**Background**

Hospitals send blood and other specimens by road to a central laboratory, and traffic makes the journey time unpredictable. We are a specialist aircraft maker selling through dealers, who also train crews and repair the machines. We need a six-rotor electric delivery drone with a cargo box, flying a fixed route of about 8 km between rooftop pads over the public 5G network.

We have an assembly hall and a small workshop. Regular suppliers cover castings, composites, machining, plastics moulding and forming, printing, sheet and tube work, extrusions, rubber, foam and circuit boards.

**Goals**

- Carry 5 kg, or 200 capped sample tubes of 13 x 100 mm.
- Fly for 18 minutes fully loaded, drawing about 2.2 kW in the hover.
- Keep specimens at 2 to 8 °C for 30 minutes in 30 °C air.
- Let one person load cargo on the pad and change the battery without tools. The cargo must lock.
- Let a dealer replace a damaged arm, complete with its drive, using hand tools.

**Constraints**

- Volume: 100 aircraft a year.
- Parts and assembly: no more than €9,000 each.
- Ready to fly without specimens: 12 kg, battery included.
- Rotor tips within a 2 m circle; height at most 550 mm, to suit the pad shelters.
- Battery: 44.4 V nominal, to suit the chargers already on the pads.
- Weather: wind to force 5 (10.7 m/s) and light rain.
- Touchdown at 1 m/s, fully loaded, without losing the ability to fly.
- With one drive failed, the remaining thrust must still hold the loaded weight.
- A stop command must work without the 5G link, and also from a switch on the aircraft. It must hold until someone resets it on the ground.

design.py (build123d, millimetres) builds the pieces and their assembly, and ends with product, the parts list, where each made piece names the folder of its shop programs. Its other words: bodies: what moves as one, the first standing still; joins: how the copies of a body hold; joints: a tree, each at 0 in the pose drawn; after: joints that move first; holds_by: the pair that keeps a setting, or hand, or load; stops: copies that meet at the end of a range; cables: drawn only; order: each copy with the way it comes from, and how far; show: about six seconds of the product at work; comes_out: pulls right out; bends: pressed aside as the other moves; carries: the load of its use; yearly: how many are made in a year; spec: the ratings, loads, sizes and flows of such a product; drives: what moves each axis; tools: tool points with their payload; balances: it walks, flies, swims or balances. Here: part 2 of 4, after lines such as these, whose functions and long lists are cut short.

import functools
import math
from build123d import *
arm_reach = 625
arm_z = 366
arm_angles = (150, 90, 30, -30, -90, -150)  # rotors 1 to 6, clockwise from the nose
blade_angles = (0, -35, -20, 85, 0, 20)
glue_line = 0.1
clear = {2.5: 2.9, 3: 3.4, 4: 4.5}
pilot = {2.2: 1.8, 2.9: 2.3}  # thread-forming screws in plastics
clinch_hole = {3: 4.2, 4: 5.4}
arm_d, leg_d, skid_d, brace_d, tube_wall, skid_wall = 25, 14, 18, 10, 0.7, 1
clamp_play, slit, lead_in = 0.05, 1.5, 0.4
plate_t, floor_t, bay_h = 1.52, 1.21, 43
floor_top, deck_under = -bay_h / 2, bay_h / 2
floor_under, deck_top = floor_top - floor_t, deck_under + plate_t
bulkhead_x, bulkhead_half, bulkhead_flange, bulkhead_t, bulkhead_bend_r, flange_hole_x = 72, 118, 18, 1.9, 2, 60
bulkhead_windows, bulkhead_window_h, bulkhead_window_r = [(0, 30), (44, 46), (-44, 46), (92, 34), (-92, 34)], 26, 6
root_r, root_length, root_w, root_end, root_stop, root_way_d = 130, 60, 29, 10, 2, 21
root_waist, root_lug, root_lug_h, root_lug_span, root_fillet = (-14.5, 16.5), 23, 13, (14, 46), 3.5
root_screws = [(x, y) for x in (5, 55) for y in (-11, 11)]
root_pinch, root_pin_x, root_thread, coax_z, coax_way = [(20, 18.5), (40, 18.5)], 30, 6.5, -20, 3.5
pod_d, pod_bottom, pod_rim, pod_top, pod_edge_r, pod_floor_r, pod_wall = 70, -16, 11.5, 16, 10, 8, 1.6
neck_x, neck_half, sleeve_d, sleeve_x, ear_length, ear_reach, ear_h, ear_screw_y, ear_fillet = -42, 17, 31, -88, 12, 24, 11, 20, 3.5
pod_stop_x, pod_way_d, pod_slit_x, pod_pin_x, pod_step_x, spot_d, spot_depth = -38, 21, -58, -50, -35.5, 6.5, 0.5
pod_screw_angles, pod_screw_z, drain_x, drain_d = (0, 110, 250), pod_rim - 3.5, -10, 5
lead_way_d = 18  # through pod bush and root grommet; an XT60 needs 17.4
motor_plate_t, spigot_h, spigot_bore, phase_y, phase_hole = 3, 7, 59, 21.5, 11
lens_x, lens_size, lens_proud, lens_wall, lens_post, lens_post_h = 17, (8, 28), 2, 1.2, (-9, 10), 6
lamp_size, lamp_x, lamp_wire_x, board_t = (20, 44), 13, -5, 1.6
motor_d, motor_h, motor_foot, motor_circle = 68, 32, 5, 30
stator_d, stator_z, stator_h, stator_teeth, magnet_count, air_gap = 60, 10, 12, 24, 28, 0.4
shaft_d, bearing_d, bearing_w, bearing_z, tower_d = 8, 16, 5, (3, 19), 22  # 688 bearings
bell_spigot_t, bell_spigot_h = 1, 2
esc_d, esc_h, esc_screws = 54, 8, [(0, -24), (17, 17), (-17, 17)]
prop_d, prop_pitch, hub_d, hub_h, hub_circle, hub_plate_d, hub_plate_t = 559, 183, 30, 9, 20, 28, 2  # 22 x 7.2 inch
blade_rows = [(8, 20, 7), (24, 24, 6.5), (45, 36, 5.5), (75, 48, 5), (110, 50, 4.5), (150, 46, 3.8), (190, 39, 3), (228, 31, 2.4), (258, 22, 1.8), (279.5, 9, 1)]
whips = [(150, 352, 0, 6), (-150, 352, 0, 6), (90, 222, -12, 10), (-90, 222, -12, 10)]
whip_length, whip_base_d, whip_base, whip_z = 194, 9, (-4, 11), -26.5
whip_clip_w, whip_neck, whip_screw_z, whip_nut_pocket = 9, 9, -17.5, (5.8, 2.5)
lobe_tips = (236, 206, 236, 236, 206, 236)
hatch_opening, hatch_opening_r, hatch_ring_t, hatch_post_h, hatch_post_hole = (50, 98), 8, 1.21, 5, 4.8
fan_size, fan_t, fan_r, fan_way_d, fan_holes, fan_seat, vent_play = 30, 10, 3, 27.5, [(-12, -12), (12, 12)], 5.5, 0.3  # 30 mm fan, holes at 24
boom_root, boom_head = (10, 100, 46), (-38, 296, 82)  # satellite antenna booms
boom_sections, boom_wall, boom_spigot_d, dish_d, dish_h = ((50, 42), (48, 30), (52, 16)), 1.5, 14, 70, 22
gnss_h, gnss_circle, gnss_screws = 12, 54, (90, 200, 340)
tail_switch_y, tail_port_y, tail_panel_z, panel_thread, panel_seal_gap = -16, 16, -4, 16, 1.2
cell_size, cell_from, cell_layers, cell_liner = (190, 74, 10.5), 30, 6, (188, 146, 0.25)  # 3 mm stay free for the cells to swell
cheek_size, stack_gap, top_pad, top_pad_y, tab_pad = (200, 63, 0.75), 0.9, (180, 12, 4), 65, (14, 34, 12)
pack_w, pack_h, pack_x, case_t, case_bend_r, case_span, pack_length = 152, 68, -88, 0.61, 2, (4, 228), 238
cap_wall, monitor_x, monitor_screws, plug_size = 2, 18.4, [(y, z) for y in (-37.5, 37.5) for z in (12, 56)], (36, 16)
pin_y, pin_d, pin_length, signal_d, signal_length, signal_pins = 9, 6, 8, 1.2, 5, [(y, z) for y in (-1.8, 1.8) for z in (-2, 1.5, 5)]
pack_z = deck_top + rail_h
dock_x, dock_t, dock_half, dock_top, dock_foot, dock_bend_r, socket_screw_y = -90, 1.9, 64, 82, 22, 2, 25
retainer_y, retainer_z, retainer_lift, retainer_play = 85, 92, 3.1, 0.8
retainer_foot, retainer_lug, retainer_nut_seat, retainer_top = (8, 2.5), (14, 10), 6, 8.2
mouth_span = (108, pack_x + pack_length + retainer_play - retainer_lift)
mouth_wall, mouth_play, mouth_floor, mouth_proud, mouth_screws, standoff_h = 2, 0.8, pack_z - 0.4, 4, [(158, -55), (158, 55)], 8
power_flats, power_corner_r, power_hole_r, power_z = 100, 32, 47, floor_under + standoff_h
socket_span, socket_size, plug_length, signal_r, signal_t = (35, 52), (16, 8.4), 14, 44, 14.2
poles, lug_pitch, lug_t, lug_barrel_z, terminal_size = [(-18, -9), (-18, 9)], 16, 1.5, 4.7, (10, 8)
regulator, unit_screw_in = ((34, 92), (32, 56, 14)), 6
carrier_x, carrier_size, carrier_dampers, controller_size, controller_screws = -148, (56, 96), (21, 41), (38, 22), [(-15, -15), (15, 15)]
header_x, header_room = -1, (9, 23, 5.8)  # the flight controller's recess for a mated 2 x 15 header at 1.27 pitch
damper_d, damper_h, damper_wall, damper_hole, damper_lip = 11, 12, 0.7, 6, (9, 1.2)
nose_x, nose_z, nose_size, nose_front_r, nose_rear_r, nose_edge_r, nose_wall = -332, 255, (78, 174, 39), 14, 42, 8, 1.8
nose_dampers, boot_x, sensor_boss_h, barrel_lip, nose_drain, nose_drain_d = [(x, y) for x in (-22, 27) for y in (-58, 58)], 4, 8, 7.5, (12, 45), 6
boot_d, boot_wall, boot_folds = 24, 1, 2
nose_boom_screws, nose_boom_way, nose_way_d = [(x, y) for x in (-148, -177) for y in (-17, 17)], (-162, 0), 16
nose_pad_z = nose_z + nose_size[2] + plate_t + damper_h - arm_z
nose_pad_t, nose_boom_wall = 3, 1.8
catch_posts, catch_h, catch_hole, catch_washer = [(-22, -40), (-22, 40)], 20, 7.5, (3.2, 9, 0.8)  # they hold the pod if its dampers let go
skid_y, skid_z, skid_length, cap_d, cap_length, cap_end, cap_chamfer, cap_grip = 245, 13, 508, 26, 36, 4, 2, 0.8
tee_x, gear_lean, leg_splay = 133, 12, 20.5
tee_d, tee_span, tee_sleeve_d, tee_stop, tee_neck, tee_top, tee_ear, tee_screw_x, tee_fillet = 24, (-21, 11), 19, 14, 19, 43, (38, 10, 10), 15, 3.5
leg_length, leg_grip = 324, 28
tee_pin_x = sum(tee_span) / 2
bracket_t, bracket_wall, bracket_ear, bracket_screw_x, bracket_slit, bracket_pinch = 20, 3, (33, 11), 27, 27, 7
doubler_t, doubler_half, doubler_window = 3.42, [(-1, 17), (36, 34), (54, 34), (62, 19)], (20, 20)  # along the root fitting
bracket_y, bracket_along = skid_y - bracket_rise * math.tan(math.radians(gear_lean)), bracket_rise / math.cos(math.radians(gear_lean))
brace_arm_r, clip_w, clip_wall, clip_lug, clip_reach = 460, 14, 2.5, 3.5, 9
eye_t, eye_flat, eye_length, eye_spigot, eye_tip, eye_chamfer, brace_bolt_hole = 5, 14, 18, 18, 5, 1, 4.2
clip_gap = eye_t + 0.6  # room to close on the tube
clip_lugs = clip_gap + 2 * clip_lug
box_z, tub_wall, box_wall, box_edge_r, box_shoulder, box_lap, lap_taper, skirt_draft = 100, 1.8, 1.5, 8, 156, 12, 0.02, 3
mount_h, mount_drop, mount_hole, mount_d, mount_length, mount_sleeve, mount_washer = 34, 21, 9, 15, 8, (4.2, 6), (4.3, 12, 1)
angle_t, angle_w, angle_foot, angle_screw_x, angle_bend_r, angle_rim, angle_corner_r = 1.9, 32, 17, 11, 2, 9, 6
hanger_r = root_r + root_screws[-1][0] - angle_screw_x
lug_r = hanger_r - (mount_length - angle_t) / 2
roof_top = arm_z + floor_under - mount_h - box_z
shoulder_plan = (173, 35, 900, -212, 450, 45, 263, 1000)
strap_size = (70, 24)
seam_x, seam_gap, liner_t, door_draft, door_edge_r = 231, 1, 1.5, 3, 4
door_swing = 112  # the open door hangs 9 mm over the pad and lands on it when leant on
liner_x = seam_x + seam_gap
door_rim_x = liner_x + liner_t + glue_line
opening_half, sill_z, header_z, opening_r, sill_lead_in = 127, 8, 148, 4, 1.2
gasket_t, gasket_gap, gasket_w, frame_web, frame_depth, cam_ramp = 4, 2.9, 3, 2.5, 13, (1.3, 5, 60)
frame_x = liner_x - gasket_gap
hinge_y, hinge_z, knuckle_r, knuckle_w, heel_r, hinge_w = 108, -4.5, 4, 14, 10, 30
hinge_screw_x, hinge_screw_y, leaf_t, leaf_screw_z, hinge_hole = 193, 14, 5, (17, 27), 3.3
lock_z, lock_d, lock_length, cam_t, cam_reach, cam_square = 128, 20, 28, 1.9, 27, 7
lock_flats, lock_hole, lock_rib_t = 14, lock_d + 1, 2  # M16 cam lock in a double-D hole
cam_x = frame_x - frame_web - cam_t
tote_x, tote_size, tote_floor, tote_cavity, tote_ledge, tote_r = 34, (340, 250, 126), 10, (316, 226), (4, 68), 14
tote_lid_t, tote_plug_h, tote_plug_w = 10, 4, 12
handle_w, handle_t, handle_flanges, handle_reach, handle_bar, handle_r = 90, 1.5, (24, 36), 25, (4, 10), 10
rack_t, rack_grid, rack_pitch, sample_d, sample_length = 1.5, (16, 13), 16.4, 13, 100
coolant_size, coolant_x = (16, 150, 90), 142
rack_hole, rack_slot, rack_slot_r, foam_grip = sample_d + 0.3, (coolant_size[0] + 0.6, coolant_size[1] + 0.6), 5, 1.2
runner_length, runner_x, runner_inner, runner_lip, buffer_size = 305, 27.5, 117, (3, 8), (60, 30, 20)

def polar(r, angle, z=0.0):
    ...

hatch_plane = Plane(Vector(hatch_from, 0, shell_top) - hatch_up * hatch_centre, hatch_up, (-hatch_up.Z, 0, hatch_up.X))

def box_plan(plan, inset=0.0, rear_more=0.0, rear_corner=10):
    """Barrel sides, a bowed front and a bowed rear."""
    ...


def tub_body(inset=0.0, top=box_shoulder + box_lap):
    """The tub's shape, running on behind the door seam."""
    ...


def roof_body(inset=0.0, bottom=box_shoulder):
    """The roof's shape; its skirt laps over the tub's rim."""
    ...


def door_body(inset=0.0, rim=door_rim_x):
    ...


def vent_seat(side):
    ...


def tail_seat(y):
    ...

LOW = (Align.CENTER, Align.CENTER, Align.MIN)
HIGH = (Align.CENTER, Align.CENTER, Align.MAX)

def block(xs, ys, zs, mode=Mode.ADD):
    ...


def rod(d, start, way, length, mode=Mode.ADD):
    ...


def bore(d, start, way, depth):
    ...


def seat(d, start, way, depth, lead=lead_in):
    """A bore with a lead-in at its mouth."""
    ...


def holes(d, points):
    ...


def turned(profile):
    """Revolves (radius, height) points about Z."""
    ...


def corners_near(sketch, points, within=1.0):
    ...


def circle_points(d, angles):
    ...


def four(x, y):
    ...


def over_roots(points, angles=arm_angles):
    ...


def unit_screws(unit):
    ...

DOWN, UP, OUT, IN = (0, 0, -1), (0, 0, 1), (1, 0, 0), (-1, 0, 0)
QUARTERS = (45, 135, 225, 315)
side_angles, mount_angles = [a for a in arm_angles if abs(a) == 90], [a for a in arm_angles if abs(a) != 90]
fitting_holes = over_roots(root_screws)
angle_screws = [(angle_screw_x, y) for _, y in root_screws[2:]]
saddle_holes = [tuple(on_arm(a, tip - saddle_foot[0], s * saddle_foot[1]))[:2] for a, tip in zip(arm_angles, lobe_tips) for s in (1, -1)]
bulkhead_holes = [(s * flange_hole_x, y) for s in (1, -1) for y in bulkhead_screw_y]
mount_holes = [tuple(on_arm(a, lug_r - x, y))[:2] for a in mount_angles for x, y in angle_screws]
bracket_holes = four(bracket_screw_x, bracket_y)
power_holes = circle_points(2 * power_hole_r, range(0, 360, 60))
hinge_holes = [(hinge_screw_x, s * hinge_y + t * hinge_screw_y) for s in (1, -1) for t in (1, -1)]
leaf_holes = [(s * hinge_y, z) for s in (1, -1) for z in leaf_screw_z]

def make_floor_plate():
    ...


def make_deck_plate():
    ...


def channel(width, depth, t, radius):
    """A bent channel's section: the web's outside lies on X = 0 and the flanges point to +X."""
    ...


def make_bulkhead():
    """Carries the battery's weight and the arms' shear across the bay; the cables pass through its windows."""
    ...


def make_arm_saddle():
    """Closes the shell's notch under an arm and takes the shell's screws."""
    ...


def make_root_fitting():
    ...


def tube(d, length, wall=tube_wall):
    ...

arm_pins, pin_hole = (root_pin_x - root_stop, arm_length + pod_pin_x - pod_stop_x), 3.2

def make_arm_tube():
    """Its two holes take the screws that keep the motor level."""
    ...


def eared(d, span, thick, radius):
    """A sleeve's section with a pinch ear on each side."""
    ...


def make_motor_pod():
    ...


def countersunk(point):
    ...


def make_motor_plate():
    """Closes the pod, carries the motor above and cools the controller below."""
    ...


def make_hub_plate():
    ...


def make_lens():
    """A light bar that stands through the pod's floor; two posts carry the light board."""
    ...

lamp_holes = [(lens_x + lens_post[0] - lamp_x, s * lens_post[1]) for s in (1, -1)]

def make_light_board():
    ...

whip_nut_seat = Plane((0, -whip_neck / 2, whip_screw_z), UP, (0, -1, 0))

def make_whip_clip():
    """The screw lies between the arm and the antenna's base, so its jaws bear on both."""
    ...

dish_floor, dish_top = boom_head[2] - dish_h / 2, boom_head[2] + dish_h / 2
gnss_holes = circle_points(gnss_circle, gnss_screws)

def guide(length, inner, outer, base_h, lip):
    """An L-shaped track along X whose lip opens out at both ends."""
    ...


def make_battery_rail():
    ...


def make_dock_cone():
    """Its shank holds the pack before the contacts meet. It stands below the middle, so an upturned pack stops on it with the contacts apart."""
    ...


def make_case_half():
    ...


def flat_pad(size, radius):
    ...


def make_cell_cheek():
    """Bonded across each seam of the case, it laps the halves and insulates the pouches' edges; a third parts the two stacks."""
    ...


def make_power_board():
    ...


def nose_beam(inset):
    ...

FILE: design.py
def make_nose_boom():
    """Carries the sensor pod ahead of the box, where the camera sees the ground."""
    with BuildPart() as boom:
        add(nose_beam(0))
        with BuildSketch(Plane.XY.offset(floor_under)):
            with Locations(nose_boom_way):
                RectangleRounded(40, 43, 5)
        extrude(amount=-11)
        with BuildSketch(Plane.XY.offset(nose_pad_z)):
            for x in sorted({x for x, _ in nose_dampers}):
                with Locations((nose_x + x, 0)):
                    SlotCenterToCenter(2 * nose_dampers[1][1], 16, rotation=90)
            with Locations((nose_x + 2, 0)):
                Rectangle(50, 44)
            holes(damper_hole, [(nose_x + x, y) for x, y in nose_dampers])
            holes(catch_hole, [(nose_x + x, y) for x, y in catch_posts])
        extrude(amount=nose_pad_t)
        for x, y in nose_dampers:
            bore(damper_lip[0] + 1.5, (nose_x + x, y, nose_pad_z + board_t), UP, nose_pad_t)
        add(nose_beam(nose_boom_wall), mode=Mode.SUBTRACT)
        with BuildSketch(Plane.XY.offset(floor_under)):
            with Locations(nose_boom_way):
                RectangleRounded(20, 20, 6)
        extrude(amount=-14, mode=Mode.SUBTRACT)
        bore(nose_way_d, (nose_x + boot_x, 0, nose_pad_z), UP, nose_pad_t + 1)
        for x, y in nose_boom_screws:
            bore(pilot[2.9], (x, y, floor_under), DOWN, 9.5)
    return boom.part


# ================================================================ Landing gear (drawn upright in the plane of the legs)

leg_way = polar(1, 90 + leg_splay)
leg_plane = Plane((0, 0, 0), (leg_way.Y, 0, -leg_way.X), (leg_way.X, 0, leg_way.Y))


def tee_profile():
    with BuildSketch() as profile:
        with Locations((sum(tee_span) / 2, 0)):
            Rectangle(tee_span[1] - tee_span[0], tee_d)
        with Locations(Rot(0, 0, leg_splay)):
            Rectangle(tee_sleeve_d, tee_top, align=(Align.CENTER, Align.MIN))
        with Locations(Rot(0, 0, leg_splay) * Pos(0, tee_top)):
            Rectangle(tee_ear[0], tee_ear[1], align=(Align.CENTER, Align.MAX))
        fillet(profile.vertices().filter_by(lambda v: v.Y > 0 and abs(abs(Vector(v).cross(leg_way).Z) - tee_sleeve_d / 2) < 0.01 and Vector(v).dot(leg_way) > 5), tee_fillet)
    return profile.sketch


def make_tee():
    """Its ears clamp the leg; a screw in its side pins the skid."""
    with BuildPart() as tee:
        extrude(Plane.XZ * tee_profile(), tee_d / 2, both=True)
        with BuildSketch(Plane.YZ):
            Rectangle(2 * tee_d, 2 * tee_d, align=(Align.CENTER, Align.MAX))
            Circle(tee_d / 2, mode=Mode.SUBTRACT)
        extrude(amount=tee_d, both=True, mode=Mode.SUBTRACT)
        with BuildSketch(leg_plane.offset(tee_neck)):
            Rectangle(60, 60)
            add(eared(tee_sleeve_d, 50, tee_ear[2], tee_fillet), mode=Mode.SUBTRACT)
        extrude(amount=tee_top, mode=Mode.SUBTRACT)
        for x, way in zip(tee_span, (OUT, IN)):
            seat(skid_d + clamp_play, (x, 0, 0), way, abs(x))
        seat(leg_d + clamp_play, leg_plane.z_dir * tee_top, -leg_plane.z_dir, tee_top - tee_stop)
        block((-60, 60), (-slit / 2, slit / 2), (0, 60), Mode.SUBTRACT)
        for s in (1, -1):
            at = leg_plane.from_local_coords((s * tee_screw_x, 0, tee_top - tee_ear[1] / 2))
            bore(clear[3], at, (0, 1, 0), tee_d)
            bore(3, at, (0, -1, 0), tee_d)
        bore(3, (tee_pin_x, 0, 0), (0, 1, 0), tee_d)
    return tee.part


# The mouth of the rear leg's bore, from the middle of the bracket's top face
leg_mouth = Vector(tee_x, -bracket_along) + leg_way * (tee_stop + leg_length - leg_grip)
mouth_side = Vector(leg_way.Y, -leg_way.X) * (leg_d / 2 + bracket_wall)
bracket_crotch = (leg_mouth - mouth_side).Y
bracket_top = Plane((0, 0, 0), OUT, (0, math.sin(math.radians(gear_lean)), math.cos(math.radians(gear_lean))))


def bracket_profile():
    outer = leg_mouth + mouth_side
    armpit = outer + leg_way * ((-bracket_ear[1] - outer.Y) / leg_way.Y)
    half = [tuple(leg_mouth - mouth_side)[:2], tuple(outer)[:2], tuple(armpit)[:2], (bracket_ear[0], -bracket_ear[1]), (bracket_ear[0], 3)]
    with BuildSketch() as profile:
        Polygon(*half, *[(-x, y) for x, y in half[::-1]], align=None)
        fillet(corners_near(profile, [(s * armpit.X, armpit.Y) for s in (1, -1)]), tee_fillet)
    return profile.sketch


def make_leg_bracket():
    with BuildPart() as bracket:
        extrude(Plane.XZ * bracket_profile(), bracket_t / 2, both=True)
        split(bisect_by=bracket_top, keep=Keep.BOTTOM)
        for s in (1, -1):
            seat(leg_d + clamp_play, (s * leg_mouth.X, 0, leg_mouth.Y), (s * leg_way.X, 0, leg_way.Y), leg_grip)
            bore(4, (s * bracket_screw_x, 0, 0), -bracket_top.z_dir, bracket_ear[1] + 2)
        block((-60, 60), (-slit / 2, slit / 2), (bracket_crotch + bracket_slit, -80), Mode.SUBTRACT)
        bore(clear[4], (0, 0, bracket_crotch + bracket_pinch), (0, 1, 0), bracket_t)
        bore(4, (0, 0, bracket_crotch + bracket_pinch), (0, -1, 0), bracket_t)
    return bracket.part


doubler_screws = [(bracket_y - root_r, s * bracket_screw_x) for s in (1, -1)]


def doubler_plan():
    with BuildSketch() as plan:
        Polygon(*[(x, -y) for x, y in doubler_half], *doubler_half[::-1], align=None)
        fillet(plan.vertices(), 4)
        holes(doubler_window[1], [(doubler_window[0], 0)])
        holes(clear[4], doubler_screws)
    return plan.sketch


def make_gear_doubler():
    """Leads a leg bracket's load into the feet of the root fitting above it, and so into both plates."""
    with BuildPart() as doubler:
        extrude(doubler_plan(), doubler_t, dir=UP)
        for x, y in root_screws:
            countersunk((x, y, 0))
    return doubler.part


def make_leg():
    return tube(leg_d, leg_length)


skid_pins = [skid_length / 2 + s * (tee_x + tee_pin_x) for s in (1, -1)]


def make_skid():
    with BuildPart() as skid:
        add(tube(skid_d, skid_length, skid_wall))
        for z in skid_pins:
            bore(pin_hole, (-skid_d, 0, z), OUT, 2 * skid_d)
    return skid.part


def make_skid_cap():
    with BuildPart() as cap:
        Cylinder(cap_d / 2, cap_length, align=LOW)
        fillet(cap.edges().group_by(Axis.Z)[-1], 6)
        chamfer(cap.edges().group_by(Axis.Z)[0], cap_chamfer)
        seat(skid_d - cap_grip, (0, 0, 0), UP, cap_length - cap_end)
    return cap.part


# The brace runs from a pin under the side arm to a pin above the middle of the skid
brace_top = Vector(0, brace_arm_r, arm_z - arm_d / 2 - clip_reach)
brace_way = (brace_top - Vector(0, skid_y, skid_z)).normalized()
brace_foot = Vector(0, skid_y, skid_z) + brace_way * (skid_d / 2 + clip_reach)
brace_length = (brace_top - brace_foot).length - 2 * eye_length


def make_brace():
    return tube(brace_d, brace_length)


eye_spigot_r = brace_d / 2 - tube_wall - 0.05
eye_profile = [(0, -eye_tip), (brace_d / 2 - eye_chamfer, -eye_tip), (brace_d / 2, eye_chamfer - eye_tip), (brace_d / 2, eye_length), (eye_spigot_r, eye_length),
               (eye_spigot_r, eye_length + eye_spigot - lead_in), (eye_spigot_r - lead_in, eye_length + eye_spigot), (0, eye_length + eye_spigot)]


def make_brace_eye():
    with BuildPart() as eye:
        add(turned(eye_profile))
        for s in (1, -1):
            block((s * eye_t / 2, s * brace_d), (-brace_d, brace_d), (-brace_d, eye_flat), Mode.SUBTRACT)
        bore(brace_bolt_hole, (-brace_d, 0, 0), OUT, 2 * brace_d)
    return eye.part


def clip_profile(d):
    with BuildSketch() as profile:
        Circle(d / 2 + clip_wall)
        Rectangle(clip_lugs, d / 2 + clip_reach + 5, align=(Align.CENTER, Align.MIN))
        fillet(profile.vertices().filter_by(lambda v: 0 < v.Y < d / 2 + clip_wall and abs(v.X) < d / 2), tee_fillet)
    return profile.sketch


def brace_clip(d):
    """One bolt draws it round its tube and is the pin of the brace's eye."""
    with BuildPart() as clip:
        extrude(clip_profile(d), clip_w / 2, dir=UP, both=True)
        for s in (1, -1):
            seat(d + clamp_play, (0, 0, s * clip_w / 2), (0, 0, -s), clip_w / 2)
        block((-clip_gap / 2, clip_gap / 2), (0, 2 * d), (-clip_w, clip_w), Mode.SUBTRACT)
        bore(brace_bolt_hole, (-d, d / 2 + clip_reach, 0), OUT, 2 * d)
    return clip.part


def make_arm_clip():
    return brace_clip(arm_d)


def make_skid_clip():
    return brace_clip(skid_d)


# ================================================================ Cargo box

def make_box_tub():
    with BuildPart() as tub:
        add(tub_body())
        add(tub_body(tub_wall, box_shoulder + box_lap + 2), mode=Mode.SUBTRACT)
        split(bisect_by=Plane.YZ.offset(seam_x), keep=Keep.BOTTOM)
        for x, y in hinge_holes:
            bore(clear[3], (x, y, 0), UP, tub_wall)
    return tub.part


def make_box_roof():
    with BuildPart() as roof:
        add(roof_body())
        add(roof_body(box_wall, box_shoulder - 2), mode=Mode.SUBTRACT)
        for x, y in mount_holes:
            bore(clear[3], (x, y, roof_top), DOWN, box_wall)
    return roof.part


def make_roof_strap():
    """Spreads a lug's load under the roof."""
    with BuildPart() as strap:
        with BuildSketch():
            SlotOverall(*strap_size, rotation=90)
            holes(clinch_hole[3], [(0, y) for _, y in angle_screws])
        extrude(amount=plate_t)
    return strap.part


def eye_angle(rise, hole):
    """A bent angle: its foot lies on Z = 0 and points to +X, and its eye stands rise above."""
    with BuildPart() as angle:
        extrude(Plane((0, 0, 2 * rise), OUT, (0, -1, 0)) * channel(4 * rise, angle_foot, angle_t, angle_bend_r), angle_w / 2, both=True)
        split(bisect_by=Plane.XY.offset(rise + angle_rim), keep=Keep.BOTTOM)
        fillet(angle.edges().filter_by(Axis.X).group_by(Axis.Z)[-1], angle_corner_r)
        bore(hole, (0, 0, rise), OUT, angle_t)
        for x, y in angle_screws:
            bore(clear[3], (x, y, 0), UP, angle_t)
    return angle.part


hanger_eye, lug_eye = (mount_drop, mount_hole), (mount_h - mount_drop, clinch_hole[4])


def make_box_hanger():
    """Its eye is closed round the bolt, so the box stays on if the rubber fails."""
    return eye_angle(*hanger_eye)


def make_roof_lug():
    return eye_angle(*lug_eye)


def door_opening(grow=0.0):
    with BuildSketch() as opening:
        with Locations((0, (sill_z + header_z) / 2)):
            RectangleRounded(2 * (opening_half + grow), header_z - sill_z + 2 * grow, opening_r + grow)
    return opening.sketch


shelf_z = (box_shoulder + 0.2, box_shoulder + 2)


def make_door_frame():
    """Stiffens the tub's open end, seats the gasket and closes the roof's overhang; a ramp lets the cam draw the door in."""
    inset = tub_wall + glue_line
    behind_web = Plane.YZ.offset(frame_x - frame_web) * Box(2 * shoulder_plan[0], 3 * box_shoulder, 2 * frame_depth, align=HIGH)
    room = tub_body(inset + 1.8) & behind_web
    eaves = roof_body(box_wall + glue_line) & Pos(seam_x + glue_line, 0, shelf_z[0]) * Box(shoulder_plan[0], 3 * shoulder_plan[0], shelf_z[1] - shelf_z[0], align=(Align.MIN, Align.CENTER, Align.MIN))
    with BuildPart() as frame:
        add(tub_body(inset, shelf_z[1]))
        split(bisect_by=Plane.YZ.offset(frame_x), keep=Keep.BOTTOM)
        add(room, mode=Mode.SUBTRACT)
        extrude(Pos(0, 0, shelf_z[0]) * box_plan(shoulder_plan, inset + 0.3), shelf_z[1] - shelf_z[0], dir=UP)
        add(eaves)
        split(bisect_by=Plane.YZ.offset(frame_x - frame_depth))
        extrude(Plane.YZ.offset(frame_x) * door_opening(), frame_depth, dir=IN, mode=Mode.SUBTRACT)
        with BuildSketch(Plane.XZ):
            with Locations((frame_x - frame_web, header_z)):
                Polygon((0, 0), (cam_ramp[0], 0), (0, cam_ramp[1]), align=None)
        extrude(amount=cam_ramp[2] / 2, both=True, mode=Mode.SUBTRACT)
        with BuildSketch(Plane.XZ):
            with Locations((frame_x - frame_web, sill_z)):
                Polygon((0, 0), (0, -sill_lead_in), (sill_lead_in, 0), align=None)
        extrude(amount=opening_half - opening_r, both=True, mode=Mode.SUBTRACT)
    return frame.part


def make_door_gasket():
    with BuildPart() as gasket:
        with BuildSketch():
            add(door_opening(gasket_w))
            add(door_opening(), mode=Mode.SUBTRACT)
        extrude(amount=gasket_t)
    return gasket.part


door_notch = (liner_x + liner_t + leaf_t + 1, knuckle_w + 2)


def make_door_pan():
    with BuildPart() as pan:
        add(door_body())
        add(door_body(box_wall, liner_x), mode=Mode.SUBTRACT)
        for y in (hinge_y, -hinge_y):
            block((liner_x, door_notch[0]), (y - door_notch[1] / 2, y + door_notch[1] / 2), (0, 5), Mode.SUBTRACT)
        bore(lock_hole, (liner_x, 0, lock_z), OUT, 2 * lock_length)
    return pan.part


def double_d(play=0.0):
    with BuildSketch() as section:
        Circle((panel_thread + play) / 2)
        Rectangle(lock_flats + play, 2 * panel_thread, mode=Mode.INTERSECT)
    return section.sketch


def make_lock_rib():
    """Bonded between liner and pan, it leads the lock's pull to the gasket; water leaves by the hole below."""
    outer = lock_hole + 2 * lock_rib_t
    with BuildPart() as rib:
        with BuildSketch(Plane.YZ.offset(door_rim_x)):
            with Locations((0, lock_z)):
                Rectangle(outer, box_shoulder - lock_z, align=(Align.CENTER, Align.MIN))
                Rectangle(lock_hole, box_shoulder - lock_z, align=(Align.CENTER, Align.MIN), mode=Mode.SUBTRACT)
                Circle(outer / 2)
            holes(lock_hole + 0.4, [(0, lock_z)])
        extrude(amount=2 * lock_length)
        add(door_body(box_wall + glue_line, liner_x), mode=Mode.INTERSECT)
        bore(5, (door_rim_x + 6, 0, lock_z), DOWN, outer)
    return rib.part


def make_door_liner():
    rim = door_body().faces().sort_by(Axis.X)[0]
    with BuildPart() as liner:
        with BuildSketch():
            add(Plane.YZ.offset(door_rim_x).to_local_coords(rim))
            add(Pos(0, lock_z) * double_d(0.2), mode=Mode.SUBTRACT)
            holes(2.4, leaf_holes)
        extrude(amount=liner_t, dir=UP)
    return liner.part


def make_fixed_leaf():
    """Under the floor; the door leaf's heel stops against it."""
    front = hinge_screw_x - liner_x - 7
    with BuildPart() as leaf:
        with BuildSketch():
            with Locations(((front - knuckle_r - 0.5) / 2, 0)):
                RectangleRounded(-front - knuckle_r - 0.5, 2 * hinge_screw_y + 10, 4)
            holes(clear[3], [(hinge_screw_x - liner_x, s * hinge_screw_y) for s in (1, -1)])
        extrude(amount=-hinge_z)
        for s in (1, -1):
            with BuildSketch(Plane.XZ.offset(s * (knuckle_w / 2 + 0.3))):
                Circle(knuckle_r)
                Polygon((0, -knuckle_r), (0, knuckle_r), (-16, knuckle_r), (-16, 0), align=None)
            extrude(amount=s * (hinge_w - knuckle_w - 0.6) / 2)
        bore(hinge_hole, (0, -hinge_w / 2, 0), (0, 1, 0), hinge_w)
    return leaf.part


def make_door_leaf():
    heel = polar(heel_r, 180 + door_swing)
    with BuildPart() as leaf:
        with BuildSketch(Plane.XZ):
            Circle(knuckle_r)
            Polygon((0, 0), tuple(heel)[:2], (liner_t + leaf_t, -5), (liner_t + leaf_t, leaf_screw_z[1] + 5 - hinge_z), (liner_t, leaf_screw_z[1] + 5 - hinge_z), (liner_t, 1), align=None)
            Circle(hinge_hole / 2, mode=Mode.SUBTRACT)
        extrude(amount=knuckle_w / 2, both=True)
        for z in leaf_screw_z:
            bore(pilot[2.2], (liner_t, 0, z - hinge_z), OUT, leaf_t)
    return leaf.part


def make_lock_cam():
    with BuildPart() as cam:
        with BuildSketch():
            with Locations((0, cam_reach / 2 - 4)):
                RectangleRounded(16, cam_reach + 8, 6)
            Rectangle(cam_square + 0.2, cam_square + 0.2, mode=Mode.SUBTRACT)
        extrude(amount=cam_t)
    return cam.part


runner_h = sill_z - tub_wall


def make_runner():
    return guide(runner_length, 0, tote_size[1] / 2 + 0.5 - runner_inner, runner_h, runner_lip)


def make_buffer():
    return flat_pad(buffer_size, 4)


tote_well, tote_wall = [side - 2 * tote_ledge[0] for side in tote_cavity], (tote_size[0] - tote_cavity[0]) / 2
handle_seat, handle_notch, handle_back = handle_t + glue_line, handle_w + 0.6, foam_grip / 2 + 0.2


def handle_recess_plan():
    """Takes both handles' inner flanges, so that rack and lid pass them."""
    with BuildSketch() as plan:
        RectangleRounded(tote_cavity[0] + 2 * (handle_back + handle_seat), handle_w + 12, 5.5)
    return plan.sketch


def tote_plug_plan():
    """A little larger than the hollow, so that the foam grips."""
    with BuildSketch() as plan:
        RectangleRounded(*[side + foam_grip for side in tote_cavity], tote_r + foam_grip / 2)
    return plan.sketch


def lid_hollow_plan():
    with BuildSketch() as plan:
        RectangleRounded(*[side - 2 * tote_plug_w for side in tote_cavity], tote_r)
    return plan.sketch


def make_specimen_carrier():
    with BuildPart() as tote:
        for size, radius, start, mode in ((tote_size[:2], tote_r, 0, Mode.ADD), (tote_cavity, tote_r, tote_ledge[1], Mode.SUBTRACT),
                                          (tote_well, tote_r - tote_ledge[0], tote_floor, Mode.SUBTRACT)):
            with BuildSketch(Plane.XY.offset(start)):
                RectangleRounded(*size, radius)
            extrude(amount=tote_size[2] - start, mode=mode)
        extrude(Pos(0, 0, tote_size[2]) * handle_recess_plan(), handle_flanges[0] + 1, dir=DOWN, mode=Mode.SUBTRACT)
        block((-tote_size[0], tote_size[0]), (-handle_notch / 2, handle_notch / 2), (tote_size[2] - handle_seat, tote_size[2]), Mode.SUBTRACT)
    return tote.part


def make_carrier_handle():
    """Its saddle hooks over an end wall, whose outer face is X = 0; the bar leaves 19 mm for the fingers."""
    inner = handle_back + handle_t - tote_wall
    with BuildPart() as handle:
        with BuildSketch(Plane.XY.offset(-handle_flanges[1])):
            RectangleRounded(2 * handle_reach, handle_w, handle_r)
            RectangleRounded(2 * (handle_reach - handle_bar[0]), handle_w - 2 * handle_bar[0], handle_r - handle_bar[0], mode=Mode.SUBTRACT)
        extrude(amount=handle_bar[1])
        fillet(handle.edges().filter_by(Plane.XY), 1.5)
        split(bisect_by=Plane.YZ.offset(handle_t))
        for xs, depth in (((inner - handle_t, inner), handle_flanges[0]), ((inner, glue_line), handle_t), ((glue_line, handle_seat), handle_flanges[1])):
            block(xs, (-handle_w / 2, handle_w / 2), (-depth, 0))
    return handle.part


def make_carrier_lid():
    with BuildPart() as lid:
        with BuildSketch():
            RectangleRounded(*tote_size[:2], tote_r)
        extrude(amount=tote_lid_t)
        extrude(tote_plug_plan(), tote_plug_h, dir=DOWN)
        extrude(lid_hollow_plan(), tote_plug_h, dir=DOWN, mode=Mode.SUBTRACT)
    return lid.part


def make_tube_rack():
    with BuildPart() as rack:
        with BuildSketch():
            add(tote_plug_plan())
            with GridLocations(rack_pitch, rack_pitch, *rack_grid):
                Circle(rack_hole / 2, mode=Mode.SUBTRACT)
            with Locations((coolant_x, 0), (-coolant_x, 0)):
                RectangleRounded(*rack_slot, rack_slot_r, mode=Mode.SUBTRACT)
        extrude(amount=rack_t)
    return rack.part


# ================================================================ Standard parts

def head_and_shank(d, length, head, socket_af=0.0, socket_depth=0.0, tip=None):
    with BuildPart() as screw:
        add(turned([(0, -length), *(tip or [(0.38 * d, -length), (d / 2, 0.12 * d - length)]), *head]))
        with BuildSketch(Plane.XY.offset(head[-1][1])):
            if socket_af:
                RegularPolygon(socket_af / 2, 6, major_radius=False)
            else:
                Rectangle(0.9 * d, 0.2 * d)
                Rectangle(0.2 * d, 0.9 * d)
        extrude(amount=-socket_depth, mode=Mode.SUBTRACT)
    return screw.part


@functools.cache
def cap_screw(d, length):
    r, af = {2.5: (2.25, 2), 3: (2.75, 2.5), 4: (3.5, 3)}[d]
    return head_and_shank(d, length, [(d / 2, 0), (r, 0), (r, 0.9 * d), (0.9 * r, d), (0, d)], af, 0.55 * d)


@functools.cache
def button_screw(d, length):
    r, h, af = {3: (2.85, 1.65, 2), 4: (3.8, 2.2, 2.5)}[d]
    return head_and_shank(d, length, [(d / 2, 0), (r, 0), (r, 0.15 * h), (0.85 * r, 0.5 * h), (0.48 * r, h), (0, h)], af, 0.65 * h)


@functools.cache
def sunk_screw(length):
    return head_and_shank(3, length, [(1.5, -1.86), (3.36, 0), (0, 0)], 2, 1.3)


@functools.cache
def tapping_screw(d, length):
    return head_and_shank(d, length, [(d / 2, 0), (0.95 * d, 0), (0.95 * d, 0.48 * d), (0.62 * d, 0.83 * d), (0, 0.83 * d)], 0, 0.45 * d, [(0.1 * d, -length), (d / 2, 0.8 * d - length)])


def hex_nut(d, af, height, collar=0.0):
    with BuildPart() as nut:
        with BuildSketch():
            RegularPolygon(af / 2, 6, major_radius=False)
        extrude(amount=height)
        Cylinder(0.47 * af, height + collar, align=LOW)
        bore(d, (0, 0, 0), UP, height + collar)
    return nut.part


def clinch_nut(d):
    r, h = {3: (3.15, 1.5), 4: (3.95, 2)}[d]
    return turned([(d / 2, -0.9), (clinch_hole[d] / 2, -0.9), (clinch_hole[d] / 2, 0), (r, 0), (r, h), (d / 2, h)])


def bush(inner, outer, low, high):
    return turned([(inner / 2, low), (outer / 2, low), (outer / 2, high), (inner / 2, high)])


def grommet(inner, hole, flange, wall, lip=1.2):
    """Sits in a wall that lies from 0 upward."""
    return turned([(inner / 2, -lip), (flange / 2, -lip), (flange / 2, 0), (hole / 2, 0), (hole / 2, wall), (flange / 2, wall), (flange / 2, wall + lip), (inner / 2, wall + lip)])


def boot(inner, hole, flange, low_wall, gap, high_wall):
    """A thin bellows, far softer than the dampers beside it, that snaps into two walls; the lower one lies from 0 upward."""
    top, lip, flanks = low_wall + gap, 1.2, 2 * boot_folds
    inside = [((inner / 2, boot_d / 2 - boot_wall)[k % 2], low_wall + lip + (gap - 2 * lip) * k / flanks) for k in range(flanks + 1)]
    outside = [(flange / 2, low_wall + lip), *[(r + boot_wall, z) for r, z in inside], (flange / 2, top - lip)]
    seat_at = lambda z, wall: [(flange / 2, z), (hole / 2, z), (hole / 2, z + wall), (flange / 2, z + wall)]
    return turned([(inner / 2, -1), (flange / 2, -1), *seat_at(0, low_wall), *outside, *seat_at(top, high_wall), (flange / 2, top + high_wall + 1), (inner / 2, top + high_wall + 1), *inside[::-1]])


def window_trim(width):
    """Channel strip round the edge of a bulkhead's window."""
    with BuildPart() as trim:
        for grow, start, length, mode in ((0, 0, bulkhead_t, Mode.ADD), (1.5, -0.6, 0.6, Mode.ADD), (1.5, bulkhead_t, 0.6, Mode.ADD), (-0.6, -0.6, bulkhead_t + 1.2, Mode.SUBTRACT)):
            with BuildSketch(Plane.YZ.offset(start)):
                RectangleRounded(width + 2 * grow, bulkhead_window_h + 2 * grow, bulkhead_window_r + grow)
            extrude(amount=length, mode=mode)
    return trim.part


def damper_ball():
    """Hollow; its necks snap into two plates, of which the lower lies from 0 upward."""
    (lip_d, lip_t), top = damper_lip, plate_t + damper_h
    with BuildPart() as ball:
        rod(damper_hole, (0, 0, 0), UP, top + board_t)
        for z in (-lip_t, plate_t, top - lip_t, top + board_t):
            rod(lip_d, (0, 0, z), UP, lip_t)
        with Locations((0, 0, plate_t + damper_h / 2)):
            Sphere(damper_d / 2)
            Sphere(damper_d / 2 - damper_wall, mode=Mode.SUBTRACT)
        bore(damper_hole - 2 * damper_wall, (0, 0, -lip_t), UP, 2 * top)
    return ball.part


# ================================================================ Bought units

def motor_base():
    top = bearing_z[1] + bearing_w
    with BuildPart() as base:
        add(turned([(bearing_d / 2, 0), (motor_d / 2 - 1, 0), (motor_d / 2 - 1, motor_foot), (tower_d / 2 + 2, motor_foot), (tower_d / 2 + 2, stator_z), (tower_d / 2, stator_z),
                    (tower_d / 2, top), (bearing_d / 2, top), (bearing_d / 2, bearing_z[1]), (bearing_d / 2 - 1, bearing_z[1]),
                    (bearing_d / 2 - 1, bearing_z[0] + bearing_w), (bearing_d / 2, bearing_z[0] + bearing_w)]))
        with BuildSketch():
            with PolarLocations(phase_y, 4):
                SlotOverall(20, 15, rotation=90)
        extrude(amount=motor_foot, mode=Mode.SUBTRACT)
        for x, y in circle_points(motor_circle, QUARTERS):
            bore(3, (x, y, 0), UP, motor_foot + 1)
    return base.part


tooth_w, tooth_root_r, coil_span = 2.4, 19, (20.5, 28)


def motor_stator():
    with BuildPart() as stator:
        with BuildSketch():
            Circle(tooth_root_r)
            with PolarLocations(stator_d / 2 - 6, stator_teeth):
                Rectangle(12, tooth_w)
            with PolarLocations(stator_d / 2 - 0.8, stator_teeth):
                Rectangle(1.4, 5.6)
            Circle(tower_d / 2, mode=Mode.SUBTRACT)
        extrude(amount=stator_h)
    return stator.part


def motor_winding():
    with BuildPart() as coil:
        with BuildSketch(Plane.YZ.offset(coil_span[0])):
            with Locations((0, stator_h / 2)):
                Rectangle(5, stator_h + 5)
                Rectangle(tooth_w, stator_h, mode=Mode.SUBTRACT)
        extrude(amount=coil_span[1] - coil_span[0])
    with BuildPart() as winding:
        add(bush(2 * coil_span[0] - 2, 2 * coil_span[0] + 1, -2, -0.5))
        with PolarLocations(0, stator_teeth):
            add(coil.part)
    return winding.part


magnet_r = (stator_d / 2 + air_gap, motor_d / 2 - 1.5)


def motor_magnets():
    with BuildPart() as magnets:
        add(bush(2 * magnet_r[0], 2 * magnet_r[1], -1, stator_h))
        with Locations((0, 0, 0)):
            with PolarLocations(stator_d / 2 + 1.5, magnet_count):
                Box(5, 1.2, stator_h, align=LOW, mode=Mode.SUBTRACT)
    return magnets.part


def motor_flux_ring():
    """The bell's steel skirt: it carries the magnets and closes their field."""
    return bush(2 * magnet_r[1], motor_d, motor_foot + 1, bearing_z[1] + bearing_w)


def motor_bell():
    """Its spigot is bonded into the flux ring."""
    top, r = bearing_z[1] + bearing_w, motor_d / 2
    spigot = [(magnet_r[1] - bell_spigot_t, top + 2), (magnet_r[1] - bell_spigot_t, top - bell_spigot_h), (magnet_r[1], top - bell_spigot_h), (magnet_r[1], top)]
    with BuildPart() as bell:
        add(turned([(shaft_d / 2, top), (5.2, top), (5.2, top + 2), *spigot, (r, top), (r, top + 3), (r - 2, top + 5),
                    (hub_d / 2 + 2, top + 5), (hub_d / 2, motor_h), (shaft_d / 2, motor_h)]))
        with BuildSketch(Plane.XY.offset(top + 2)):
            with PolarLocations(24, 6):
                SlotOverall(18, 10, rotation=90)
        extrude(amount=4, mode=Mode.SUBTRACT)
        for x, y in circle_points(hub_circle, QUARTERS):
            bore(3, (x, y, motor_h), DOWN, 6)
    return bell.part


def motor_shaft():
    """With its retaining clip under the lower bearing."""
    r, z = shaft_d / 2, bearing_z[0]
    return turned([(0, 0.6), (r, 0.6), (r, z - 0.7), (5.3, z - 0.7), (5.3, z), (r, z), (r, motor_h + 5.5), (r - 0.5, motor_h + 6), (0, motor_h + 6)])


def propeller(hand):
    """Two twisted blades; hand 1 turns counterclockwise, seen from above."""
    with BuildPart() as blade:
        for r, chord, thick in blade_rows:
            twist = math.degrees(math.atan(prop_pitch / (2 * math.pi * r))) * min(r / 75, 1) ** 2
            foil = [(0.4, 0), (0.3, 0.45), (0.1, 0.62), (-0.25, 0.45), (-0.6, 0.02), (-0.25, -0.2), (0.1, -0.38), (0.3, -0.32)]
            with BuildSketch(Plane.YZ.offset(r)):
                with BuildLine(Plane.XY.rotated((0, 0, hand * twist))):
                    Spline(*[(hand * u * chord, v * thick) for u, v in foil], periodic=True, tangents=None)
                make_face()
        loft()
    with BuildPart() as prop:
        Cylinder(hub_d / 2, hub_h, align=LOW)
        with Locations((0, 0, hub_h / 2 - 0.5)):
            with PolarLocations(0, 2):
                add(blade.part)
        bore(shaft_d + 0.05, (0, 0, 0), UP, hub_h)
        for x, y in circle_points(hub_circle, QUARTERS):
            bore(3.2, (x, y, 0), UP, hub_h)
    return prop.part

esc_block, esc_grip = ((-22, 1), (-9, 9), (-18, -esc_h)), 5.5


def motor_controller():
    """A potted round board, with a capacitor and plug housing underneath."""
    with BuildPart() as esc:
        Cylinder(esc_d / 2, esc_h, align=HIGH)
        block(*esc_block)
        rod(9, (-20, -14, -esc_h - 4), OUT, 20)
        block((-8, 8), (phase_y - 8, esc_d), (-esc_h, 0), Mode.SUBTRACT)
        for x, y in esc_screws:
            bore(clear[2.5], (x, y, 0), DOWN, esc_h)
            bore(5, (x, y, -esc_grip), DOWN, esc_h - esc_grip)
    return esc.part


def whip(d):
    with BuildPart() as antenna:
        rod(whip_base_d, (whip_base[0], 0, 0), OUT, whip_base[1] - whip_base[0])
        with Locations((whip_base[1], 0, 5)):
            Cylinder(5.5, 22, align=HIGH)
            Cone(0.4 * d, d / 2, whip_length, align=HIGH)
    return antenna.part


def finned_unit(unit, fins):
    length, width, height = unit[1]
    with BuildPart() as box:
        with BuildSketch():
            RectangleRounded(length, width, 3)
        extrude(amount=height)
        if fins:
            with Locations((0, 0, height)):
                with GridLocations(1, 6, 1, fins):
                    Box(length, 3.5, height / 3, align=HIGH, mode=Mode.SUBTRACT)
        for x, y in unit_screws(unit):
            bore(3, (x, y, 0), UP, 6)
    return box.part


def flight_controller():
    with BuildPart() as unit:
        Box(controller_size[0], controller_size[0], controller_size[1], align=LOW)
        chamfer(unit.edges().group_by(Axis.Z)[-1] + unit.edges().filter_by(Axis.Z), 2)
        with Locations((header_x, 0, 0)):
            Box(*header_room, align=LOW, mode=Mode.SUBTRACT)
        with Locations((header_x, 0, header_room[2])):
            Box(3.4, 19, 1.2, align=HIGH)
        for x, y in controller_screws:
            bore(2.5, (x, y, 0), UP, 6)
    return unit.part


def fan():
    with BuildPart() as unit:
        with BuildSketch():
            RectangleRounded(fan_size, fan_size, fan_r)
            Circle(fan_way_d / 2, mode=Mode.SUBTRACT)
            Circle(7)
            holes(3.2, four(*fan_holes[1]))
        extrude(amount=fan_t)
        with Locations((0, 0, fan_t / 2)):
            with PolarLocations(10.2, 7):
                Box(7.6, 6, 0.8, rotation=(35, 0, 0))
    return unit.part


def gnss_antenna():
    with BuildPart() as unit:
        Cylinder(dish_d / 2, gnss_h, align=LOW)
        fillet(unit.edges().group_by(Axis.Z)[-1], 5)
        block((-8, 8), (-6, 8), (-15, 0))
        for x, y in gnss_holes:
            bore(2.5, (x, y, 0), UP, 5.5)
    return unit.part


def sensor(ears, size, nose=None):
    """A housing with two screw ears, and what looks down from it."""
    with BuildPart() as unit:
        with BuildSketch():
            SlotCenterToCenter(2 * ears, 7, rotation=90)
            holes(2.4, [(0, ears), (0, -ears)])
        extrude(amount=2)
        Box(*size, align=LOW)
        if nose:
            with BuildSketch():
                RectangleRounded(*nose[:3])
            extrude(amount=-nose[3])
    return unit.part


def panel_part(profile):
    return turned([(0, -22), (7, -22), (7, -11), (panel_thread / 2, -11), (panel_thread / 2, 0), (10, 0), *profile])


def cell():
    with BuildPart() as pouch:
        with BuildSketch(Plane.YZ):
            RectangleRounded(*cell_size[1:], 2.5)
        extrude(amount=cell_size[0])
        for s in (1, -1):
            block((monitor_x + board_t - cell_from, 0), (s * 8, s * 28), (-0.3, 0.3))
    return pouch.part


def pack_monitor():
    with BuildPart() as board:
        block((monitor_x, monitor_x + board_t), (-72, 72), (5, pack_h - 5))
        with BuildSketch(Plane.YZ.offset(monitor_x)):
            with Locations((0, pack_h / 2)):
                RectangleRounded(*plug_size, 2)
        extrude(amount=0.5 - monitor_x)
        with Locations((monitor_x - 1.2, 0, pack_h / 2)):
            with Locations(*[(0, y, z) for y in (-24, -12, 0, 12, 24) for z in (-19, 19)]):
                Box(2.4, 10, 12)
        for s in (1, -1):
            seat(pin_d + 0.1, (0.5, s * pin_y, pack_h / 2), OUT, pin_length + 1, 1)
        for y, z in signal_pins:
            seat(signal_d + 0.1, (0.5, y, pack_h / 2 + z), OUT, signal_length + 1)
        for y, z in monitor_screws:
            bore(2.4, (monitor_x, y, z), OUT, board_t)
    return board.part


def dock_socket():
    """Two power contacts and six shorter ones, which make last: two for the stop loop, two for CAN and two for its ground."""
    with BuildPart() as socket:
        block((-5, 0), (-socket_screw_y - 5, socket_screw_y + 5), (-10, 10))
        block((-15, -5), (-plug_size[0] / 2, plug_size[0] / 2), (-12, 8))
        with BuildSketch(Plane.YZ):
            RectangleRounded(*plug_size, 2)
        extrude(amount=dock_t + 2)
        for s in (1, -1):
            rod(pin_d, (dock_t + 2, s * pin_y, 0), OUT, pin_length)
            bore(3, (0, s * socket_screw_y, 0), IN, 5)
        fillet(socket.edges().group_by(Axis.X)[-1], 1.5)
        for y, z in signal_pins:
            rod(signal_d, (dock_t + 2, y, z), OUT, signal_length)
    return socket.part


def retainer_base():
    with BuildPart() as base:
        add(turned([(0, 0), (6, 0), (6, 3), (3, 3), (3, retainer_top - 1), (4, retainer_top - 1), (4, retainer_top), (0, retainer_top)]))
        Box(retainer_foot[0], retainer_foot[0], retainer_foot[1], align=HIGH)
        bore(3.2, (0, 0, retainer_top), DOWN, 2 * retainer_top)
    return base.part


def retainer_lever():
    """A ramp along each edge of its underside rides up on the pack's pad."""
    with BuildPart() as lever:
        with BuildSketch(Plane.XY.offset(retainer_lift)):
            with Locations((10, 0)):
                SlotOverall(32, 12)
        extrude(amount=4)
        block((7, 24), (-1.5, 1.5), (7, 14))
        with BuildSketch(Plane.YZ.offset(7)):
            for s in (1, -1):
                Polygon(*[(s * 3, retainer_lift), (s * 6, retainer_lift), (s * 6, retainer_lift + 1.2)][::s], align=None)
        extrude(amount=20, mode=Mode.SUBTRACT)
        bore(6.1, (0, 0, 0), UP, retainer_top)
    return lever.part


def xt60(length, mouth):
    """The keyed section of an XT60, with its shroud or its nose."""
    width, height = socket_size
    with BuildPart() as plug:
        for less, start, end, mode in ((0, 0, length, Mode.ADD), (1, length - 7, length, Mode.SUBTRACT) if mouth else (0.985, -7, 0, Mode.ADD)):
            with BuildSketch(Plane.YZ.offset(start)) as section:
                with Locations((0, height / 2)):
                    Rectangle(width - 2 * less, height - 2 * less)
                chamfer(section.vertices().group_by(Axis.X)[-1], 2)
            extrude(amount=end - start, mode=mode)
    return plug.part


def terminal():
    with BuildPart() as post:
        Box(terminal_size[0], terminal_size[0], terminal_size[1], align=LOW)
        bore(4, (0, 0, terminal_size[1]), DOWN, 7.5)
    return post.part


def ring_lug():
    with BuildPart() as lug:
        with BuildSketch():
            with Locations((lug_pitch / 2 - 3, 0)):
                SlotOverall(lug_pitch + 16, 10)
            holes(4.3, [(0, 0), (lug_pitch, 0)])
        extrude(amount=lug_t)
        rod(8, (-8, 0, lug_barrel_z), IN, 12)
    return lug.part


def lock_body():
    with BuildPart() as body:
        Cylinder(lock_d / 2, lock_length, align=LOW)
        chamfer(body.edges().group_by(Axis.Z)[-1], 1)
        extrude(double_d(), 6, dir=DOWN)
        bore(12, (0, 0, -6), UP, lock_length + 6)
    return body.part


def lock_plug():
    tail = cam_x - liner_x - liner_t
    with BuildPart() as plug:
        rod(11.9, (0, 0, tail + cam_t), UP, lock_length - tail - cam_t)
        block((-cam_square / 2, cam_square / 2), (-cam_square / 2, cam_square / 2), (tail + 0.2, tail + cam_t))
        block((-1, 1), (-4, 4), (lock_length - 12, lock_length), Mode.SUBTRACT)
        bore(4, (0, 0, tail), UP, 8)
    return plug.part


def coolant_pack():
    with BuildPart() as pack:
        Box(*coolant_size, align=LOW)
        fillet(pack.edges(), 5)
    return pack.part


def sample_tube():
    r = sample_d / 2
    return turned([(0, 0), (r - 3, 0), (r, 4), (r, sample_length - 12), (r + 1, sample_length - 12), (r + 1, sample_length + 4), (0, sample_length + 4)])


# ================================================================ Places

HUB, BOX, NOSE = Pos(0, 0, arm_z), Pos(0, 0, box_z), Pos(nose_x, 0, nose_z)
FLIP, SIDES = Rot(180, 0, 0), (Rot(0, 0, 0), Rot(0, 0, 180))
PACK, HATCH = HUB * Pos(pack_x, 0, pack_z), HUB * hatch_plane.location
TOTE, DOCK = BOX * Pos(tote_x, 0, sill_z), HUB * Pos(dock_x, 0, deck_top)
LOCK = BOX * Plane.YZ.location * Pos(0, lock_z, liner_x + liner_t)
bulkheads = [HUB * side * Pos(-bulkhead_x, 0, 0) for side in SIDES[::-1]]
arms = [HUB * Rot(0, 0, angle) for angle in arm_angles]
roots = [arm * Pos(root_r, 0, 0) for arm in arms]
pods = [arm * Pos(arm_reach, 0, 0) for arm in arms]
motor_plates = [pod * Pos(0, 0, pod_rim) for pod in pods]
motors = [plate * Pos(0, 0, motor_plate_t) for plate in motor_plates]
rotors = [motor * Rot(0, 0, blade - angle) for motor, blade, angle in zip(motors, blade_angles, arm_angles)]
props = [rotor * Pos(0, 0, motor_h) for rotor in rotors]
lenses = [pod * Pos(lens_x, 0, pod_bottom + pod_wall) for pod in pods]
lamps = [pod * Pos(lamp_x, 0, pod_bottom + pod_wall + lens_post_h + board_t) for pod in pods]
whip_clips = [HUB * Rot(0, 0, angle) * Pos(r, 0, 0) for angle, r, _, _ in whips]
whip_places = [clip * Pos(0, 0, whip_z) * Rot(row[2], 0, 0) for clip, row in zip(whip_clips, whips)]
gears = [side * Pos(0, skid_y, skid_z) * Rot(gear_lean, 0, 0) for side in SIDES]
tees = [gear * end * Pos(tee_x, 0, 0) for gear in gears for end in SIDES]
brackets = [gear * Pos(0, 0, bracket_along) for gear in gears]
foot_pin = brace_way.cross(Vector(OUT))
arm_clips = [side * Plane((0, brace_arm_r, arm_z), OUT, (0, 1, 0)).location for side in SIDES]
skid_clips = [side * Plane((0, skid_y, skid_z), foot_pin, OUT).location for side in SIDES]
eyes = [side * Plane(*at).location for side in SIDES for at in ((brace_top, OUT, -brace_way), (brace_foot, foot_pin, brace_way))]
clip_bolts = [clip * Pos(0, d / 2 + clip_reach, 0) * Rot(0, 90, 0) for pair in zip(arm_clips, skid_clips) for clip, d in zip(pair, (arm_d, skid_d))]
hinges = [BOX * Pos(liner_x, s * hinge_y, hinge_z) for s in (1, -1)]
retainers = [HUB * Plane((mouth_span[1], s * retainer_y, retainer_z), (0, -s, 0), OUT).location for s in (1, -1)]
gnss_places = [HUB * Pos(boom_head[0], s * boom_head[1], dish_top) for s in (1, -1)]
power_top = power_z + board_t
doublers = [HUB * Rot(0, 0, angle) * Pos(root_r, 0, floor_under - doubler_t) for angle in side_angles]
hangers = [HUB * Rot(0, 0, angle) * Pos(hanger_r, 0, floor_under) * FLIP for angle in mount_angles]
roof_lugs = [BOX * Rot(0, 0, angle) * Pos(lug_r, 0, roof_top) * SIDES[1] for angle in mount_angles]
mounts = [HUB * Rot(0, 0, angle) * Plane((lug_r, 0, floor_under - mount_drop), z_dir=OUT).location for angle in mount_angles]
fans = [HUB * vent_seat(s).offset(-fan_seat).location * FLIP for s in (1, -1)]
stack_y = (cell_size[1] + stack_gap) / 2
stack_top = case_t + cell_liner[2] + cell_layers * cell_size[2]


def at(place, points, z=0.0, turn=Rot(0, 0, 0)):
    return [place * Pos(x, y, z) * turn for x, y in points]


def each(places, points, z=0.0, turn=Rot(0, 0, 0)):
    return [spot for place in places for spot in at(place, points, z, turn)]


def facing(place, point, way):
    return place * Plane(point, z_dir=way).location


if __name__ == "__main__":
    floor_plate, deck_plate, bulkhead, saddle = make_floor_plate(), make_deck_plate(), make_bulkhead(), make_arm_saddle()
    root_fitting, arm_tube, motor_pod, motor_plate, hub_plate = make_root_fitting(), make_arm_tube(), make_motor_pod(), make_motor_plate(), make_hub_plate()
    lens, light_board, whip_clip, rail, cone, case_half = make_lens(), make_light_board(), make_whip_clip(), make_battery_rail(), make_dock_cone(), make_case_half()
    tee, leg_bracket, leg, skid, skid_cap = make_tee(), make_leg_bracket(), make_leg(), make_skid(), make_skid_cap()
    brace, brace_eye, arm_clip, skid_clip = make_brace(), make_brace_eye(), make_arm_clip(), make_skid_clip()
    strap, fixed_leaf, door_leaf, runner, buffer = make_roof_strap(), make_fixed_leaf(), make_door_leaf(), make_runner(), make_buffer()
    base, stator, winding, magnets, bell, shaft, esc = motor_base(), motor_stator(), motor_winding(), motor_magnets(), motor_bell(), motor_shaft(), motor_controller()
    flux_ring, outer_ring, inner_ring = motor_flux_ring(), bush(10.8, bearing_d, 0, bearing_w), bush(shaft_d, 10.6, 0, bearing_w)
    left_prop, right_prop, pouch, gnss, cooling_fan = propeller(1), propeller(-1), cell(), gnss_antenna(), fan()
    thin_whip, thick_whip, converter, lever = whip(whips[0][3]), whip(whips[2][3]), finned_unit(regulator, 4), retainer_lever()
    arm_socket, arm_plug, post, lug = xt60(socket_span[1] - socket_span[0], True), xt60(plug_length, False), terminal(), ring_lug()
    nut_3, nut_4, panel_nut, clinch_3, clinch_4 = hex_nut(3, 5.5, 2.4, 1.6), hex_nut(4, 7, 3.2, 1.8), hex_nut(panel_thread, 19, 3), clinch_nut(3), clinch_nut(4)
    standoff, hatch_post, catch_post = (bush(3, clinch_hole[3], 0, height) for height in (standoff_h, hatch_post_h, catch_h))
    root_grommet = grommet(lead_way_d, root_way_d, 23, root_stop)
    pod_bush = turned([(lead_way_d / 2, -1.2), (11.6, -1.2), (11.6, 0), (pod_way_d / 2 + 0.2, 0), (pod_way_d / 2 + 0.2, 4.4), (lead_way_d / 2, 4.4)])
    centre_trim, arm_trim, side_trim = (window_trim(width) for y, width in bulkhead_windows if y >= 0)
    damper, gel, sample, retainer = damper_ball(), coolant_pack(), sample_tube(), retainer_base()
    mount = grommet(mount_sleeve[1], mount_hole, mount_d, angle_t, hanger_r - lug_r)
    doubler, hanger, roof_lug, cheek, handle = make_gear_doubler(), make_box_hanger(), make_roof_lug(), make_cell_cheek(), make_carrier_handle()
    tail_places = [HUB * tail_seat(y).location for y in (tail_switch_y, tail_port_y)]
    m3 = button_screw(3, 6)
    assembly = Compound(children=[
        HUB * Pos(0, 0, floor_under) * floor_plate,  # Floor plate-1
        HUB * Pos(0, 0, deck_under) * deck_plate,  # Deck plate-1
        *[p * bulkhead for p in bulkheads],  # Bulkhead
        *[p * centre_trim for p in bulkheads],  # Centre trim
        *[p * arm_trim for p in each(bulkheads, [(0, y) for y, _ in bulkhead_windows[1:3]])],  # Arm trim
        *[p * side_trim for p in each(bulkheads, [(0, y) for y, _ in bulkhead_windows[3:]])],  # Side trim
        *[p * clinch_3 for p in at(HUB, bulkhead_holes, floor_top + bulkhead_t)],  # Floor nut
        *[p * clinch_3 for p in at(HUB, bulkhead_holes, deck_under - bulkhead_t, FLIP)],  # Deck nut
        *[p * m3 for p in at(HUB, over_roots(root_screws[:2], mount_angles) + bulkhead_holes, floor_under, FLIP)],  # Floor screw
        *[p * m3 for p in at(HUB, fitting_holes + bulkhead_holes, deck_top)],  # Deck screw
        *[arm * Pos(tip, 0, 0) * saddle for arm, tip in zip(arms, lobe_tips)],  # Arm saddle
        *[p * tapping_screw(2.9, 9.5) for p in at(HUB, saddle_holes, floor_under, FLIP)],  # Saddle screw
        *[p * root_fitting for p in roots],  # Root fitting
        *[facing(p, (0, 0, 0), OUT) * root_grommet for p in roots],  # Root grommet
        *[p * cap_screw(4, 12) for p in each(roots, root_pinch, root_lug_h / 2)],  # Root pinch screw
        *[p * m3 for p in each(roots, [(root_pin_x, 0)], root_waist[1])],  # Root pin screw
        *[root * Pos(root_stop, 0, 0) * Rot(0, 90, 0) * arm_tube for root in roots],  # Arm tube
        *[p * motor_pod for p in pods],  # Motor pod
        *[facing(p, (pod_stop_x, 0, 0), OUT) * pod_bush for p in pods],  # Pod bush
        *[p * cap_screw(3, 10) for p in each(pods, [(sleeve_x + ear_length / 2, s * ear_screw_y) for s in (1, -1)], ear_h / 2)],  # Pod pinch screw
        *[p * button_screw(3, 4) for p in each(pods, [(pod_pin_x, 0)], sleeve_d / 2 - spot_depth)],  # Pod pin screw
        *[facing(pod, polar(pod_d / 2, a, pod_screw_z), polar(1, a)) * m3 for pod in pods for a in pod_screw_angles],  # Pod screw
        *[p * motor_plate for p in motor_plates],  # Motor plate
        *[p * sunk_screw(8) for p in each(motor_plates, circle_points(motor_circle, QUARTERS), 0.04, FLIP)],  # Motor screw
        *[p * Pos(0, phase_y, 0) * grommet(8, phase_hole, 14, motor_plate_t) for p in motor_plates],  # Phase grommet
        *[p * esc for p in motor_plates],  # Motor controller
        *[p * cap_screw(2.5, 8) for p in each(motor_plates, esc_screws, -esc_grip, FLIP)],  # Controller screw
        *[p * base for p in motors],  # Motor base
        *[p * Pos(0, 0, stator_z) * stator for p in motors],  # Motor stator
        *[p * Pos(0, 0, stator_z) * winding for p in motors],  # Motor winding
        *[p * Pos(0, 0, z) * outer_ring for p in motors for z in bearing_z],  # Motor bearing outer
        *[p * Pos(0, 0, z) * inner_ring for p in motors for z in bearing_z],  # Motor bearing inner
        *[p * shaft for p in rotors],  # Motor shaft
        *[p * bell for p in rotors],  # Motor bell
        *[p * flux_ring for p in rotors],  # Motor flux ring
        *[p * Pos(0, 0, stator_z) * magnets for p in rotors],  # Motor magnets
        *[p * left_prop for p in props[0::2]],  # Propeller CCW
        *[p * right_prop for p in props[1::2]],  # Propeller CW
        *[p * Pos(0, 0, hub_h) * hub_plate for p in props],  # Hub plate
        *[p * cap_screw(3, 16) for p in each(props, circle_points(hub_circle, QUARTERS), hub_h + hub_plate_t)],  # Propeller screw
        *[p * lens for p in (lenses[0], lenses[5])],  # Red lens
        *[p * lens for p in lenses[1:5]],  # Green lens
        *[p * FLIP * light_board for p in (lamps[0], lamps[5])],  # Red light board
        *[p * FLIP * light_board for p in lamps[1:5]],  # Green light board
        *[p * tapping_screw(2.2, 6.5) for p in each(lamps, lamp_holes)],  # Lamp screw
        *[p * whip_clip for p in whip_clips],  # Whip clip
        *[facing(p, (0, whip_neck / 2, whip_screw_z), (0, 1, 0)) * cap_screw(3, 14) for p in whip_clips],  # Whip screw
        *[p * whip_nut_seat.location * nut_3 for p in whip_clips],  # Whip nut
        *[p * thin_whip for p in whip_places[:2]],  # Radio antenna
        *[p * thick_whip for p in whip_places[2:]],  # Cellular antenna
        *[p * leg_bracket for p in brackets],  # Leg bracket
        *[p * doubler for p in doublers],  # Gear doubler
        *[p * sunk_screw(10) for p in each(doublers, root_screws, 0.04, FLIP)],  # Doubler screw
        *[p * cap_screw(4, 14) for p in at(HUB, bracket_holes, floor_top)],  # Bracket screw
        *[facing(p, (0, bracket_t / 2, bracket_crotch + bracket_pinch), (0, 1, 0)) * cap_screw(4, 20) for p in brackets],  # Bracket pinch screw
        *[p * tee for p in tees],  # Tee
        *[facing(p * leg_plane.location, (s * tee_screw_x, tee_ear[2] / 2, tee_top - tee_ear[1] / 2), (0, 1, 0)) * cap_screw(3, 10) for p in tees for s in (1, -1)],  # Tee screw
        *[p * leg_plane.location * Pos(0, 0, tee_stop) * leg for p in tees],  # Leg
        *[p * Plane.YZ.offset(-skid_length / 2).location * skid for p in gears],  # Skid
        *[facing(p, (tee_pin_x, tee_d / 2, 0), (0, 1, 0)) * m3 for p in tees],  # Skid pin screw
        *[facing(p * end, (skid_length / 2 + cap_end - cap_length, 0, 0), OUT) * skid_cap for p in gears for end in SIDES],  # Skid cap
        *[p * arm_clip for p in arm_clips],  # Arm clip
        *[p * skid_clip for p in skid_clips],  # Skid clip
        *[p * brace_eye for p in eyes],  # Brace eye
        *[p * Pos(0, 0, eye_length) * brace for p in eyes[0::2]],  # Brace
        *[p * Pos(0, 0, clip_lugs / 2) * cap_screw(4, 20) for p in clip_bolts],  # Brace bolt
        *[p * FLIP * Pos(0, 0, clip_lugs / 2) * nut_4 for p in clip_bolts],  # Brace nut
        *[p * standoff for p in at(HUB, power_holes, floor_under)],  # Board standoff
        HUB * Pos(0, 0, power_z) * make_power_board(),  # Power board-1
        *[p * m3 for p in at(HUB, power_holes, power_top)],  # Board screw
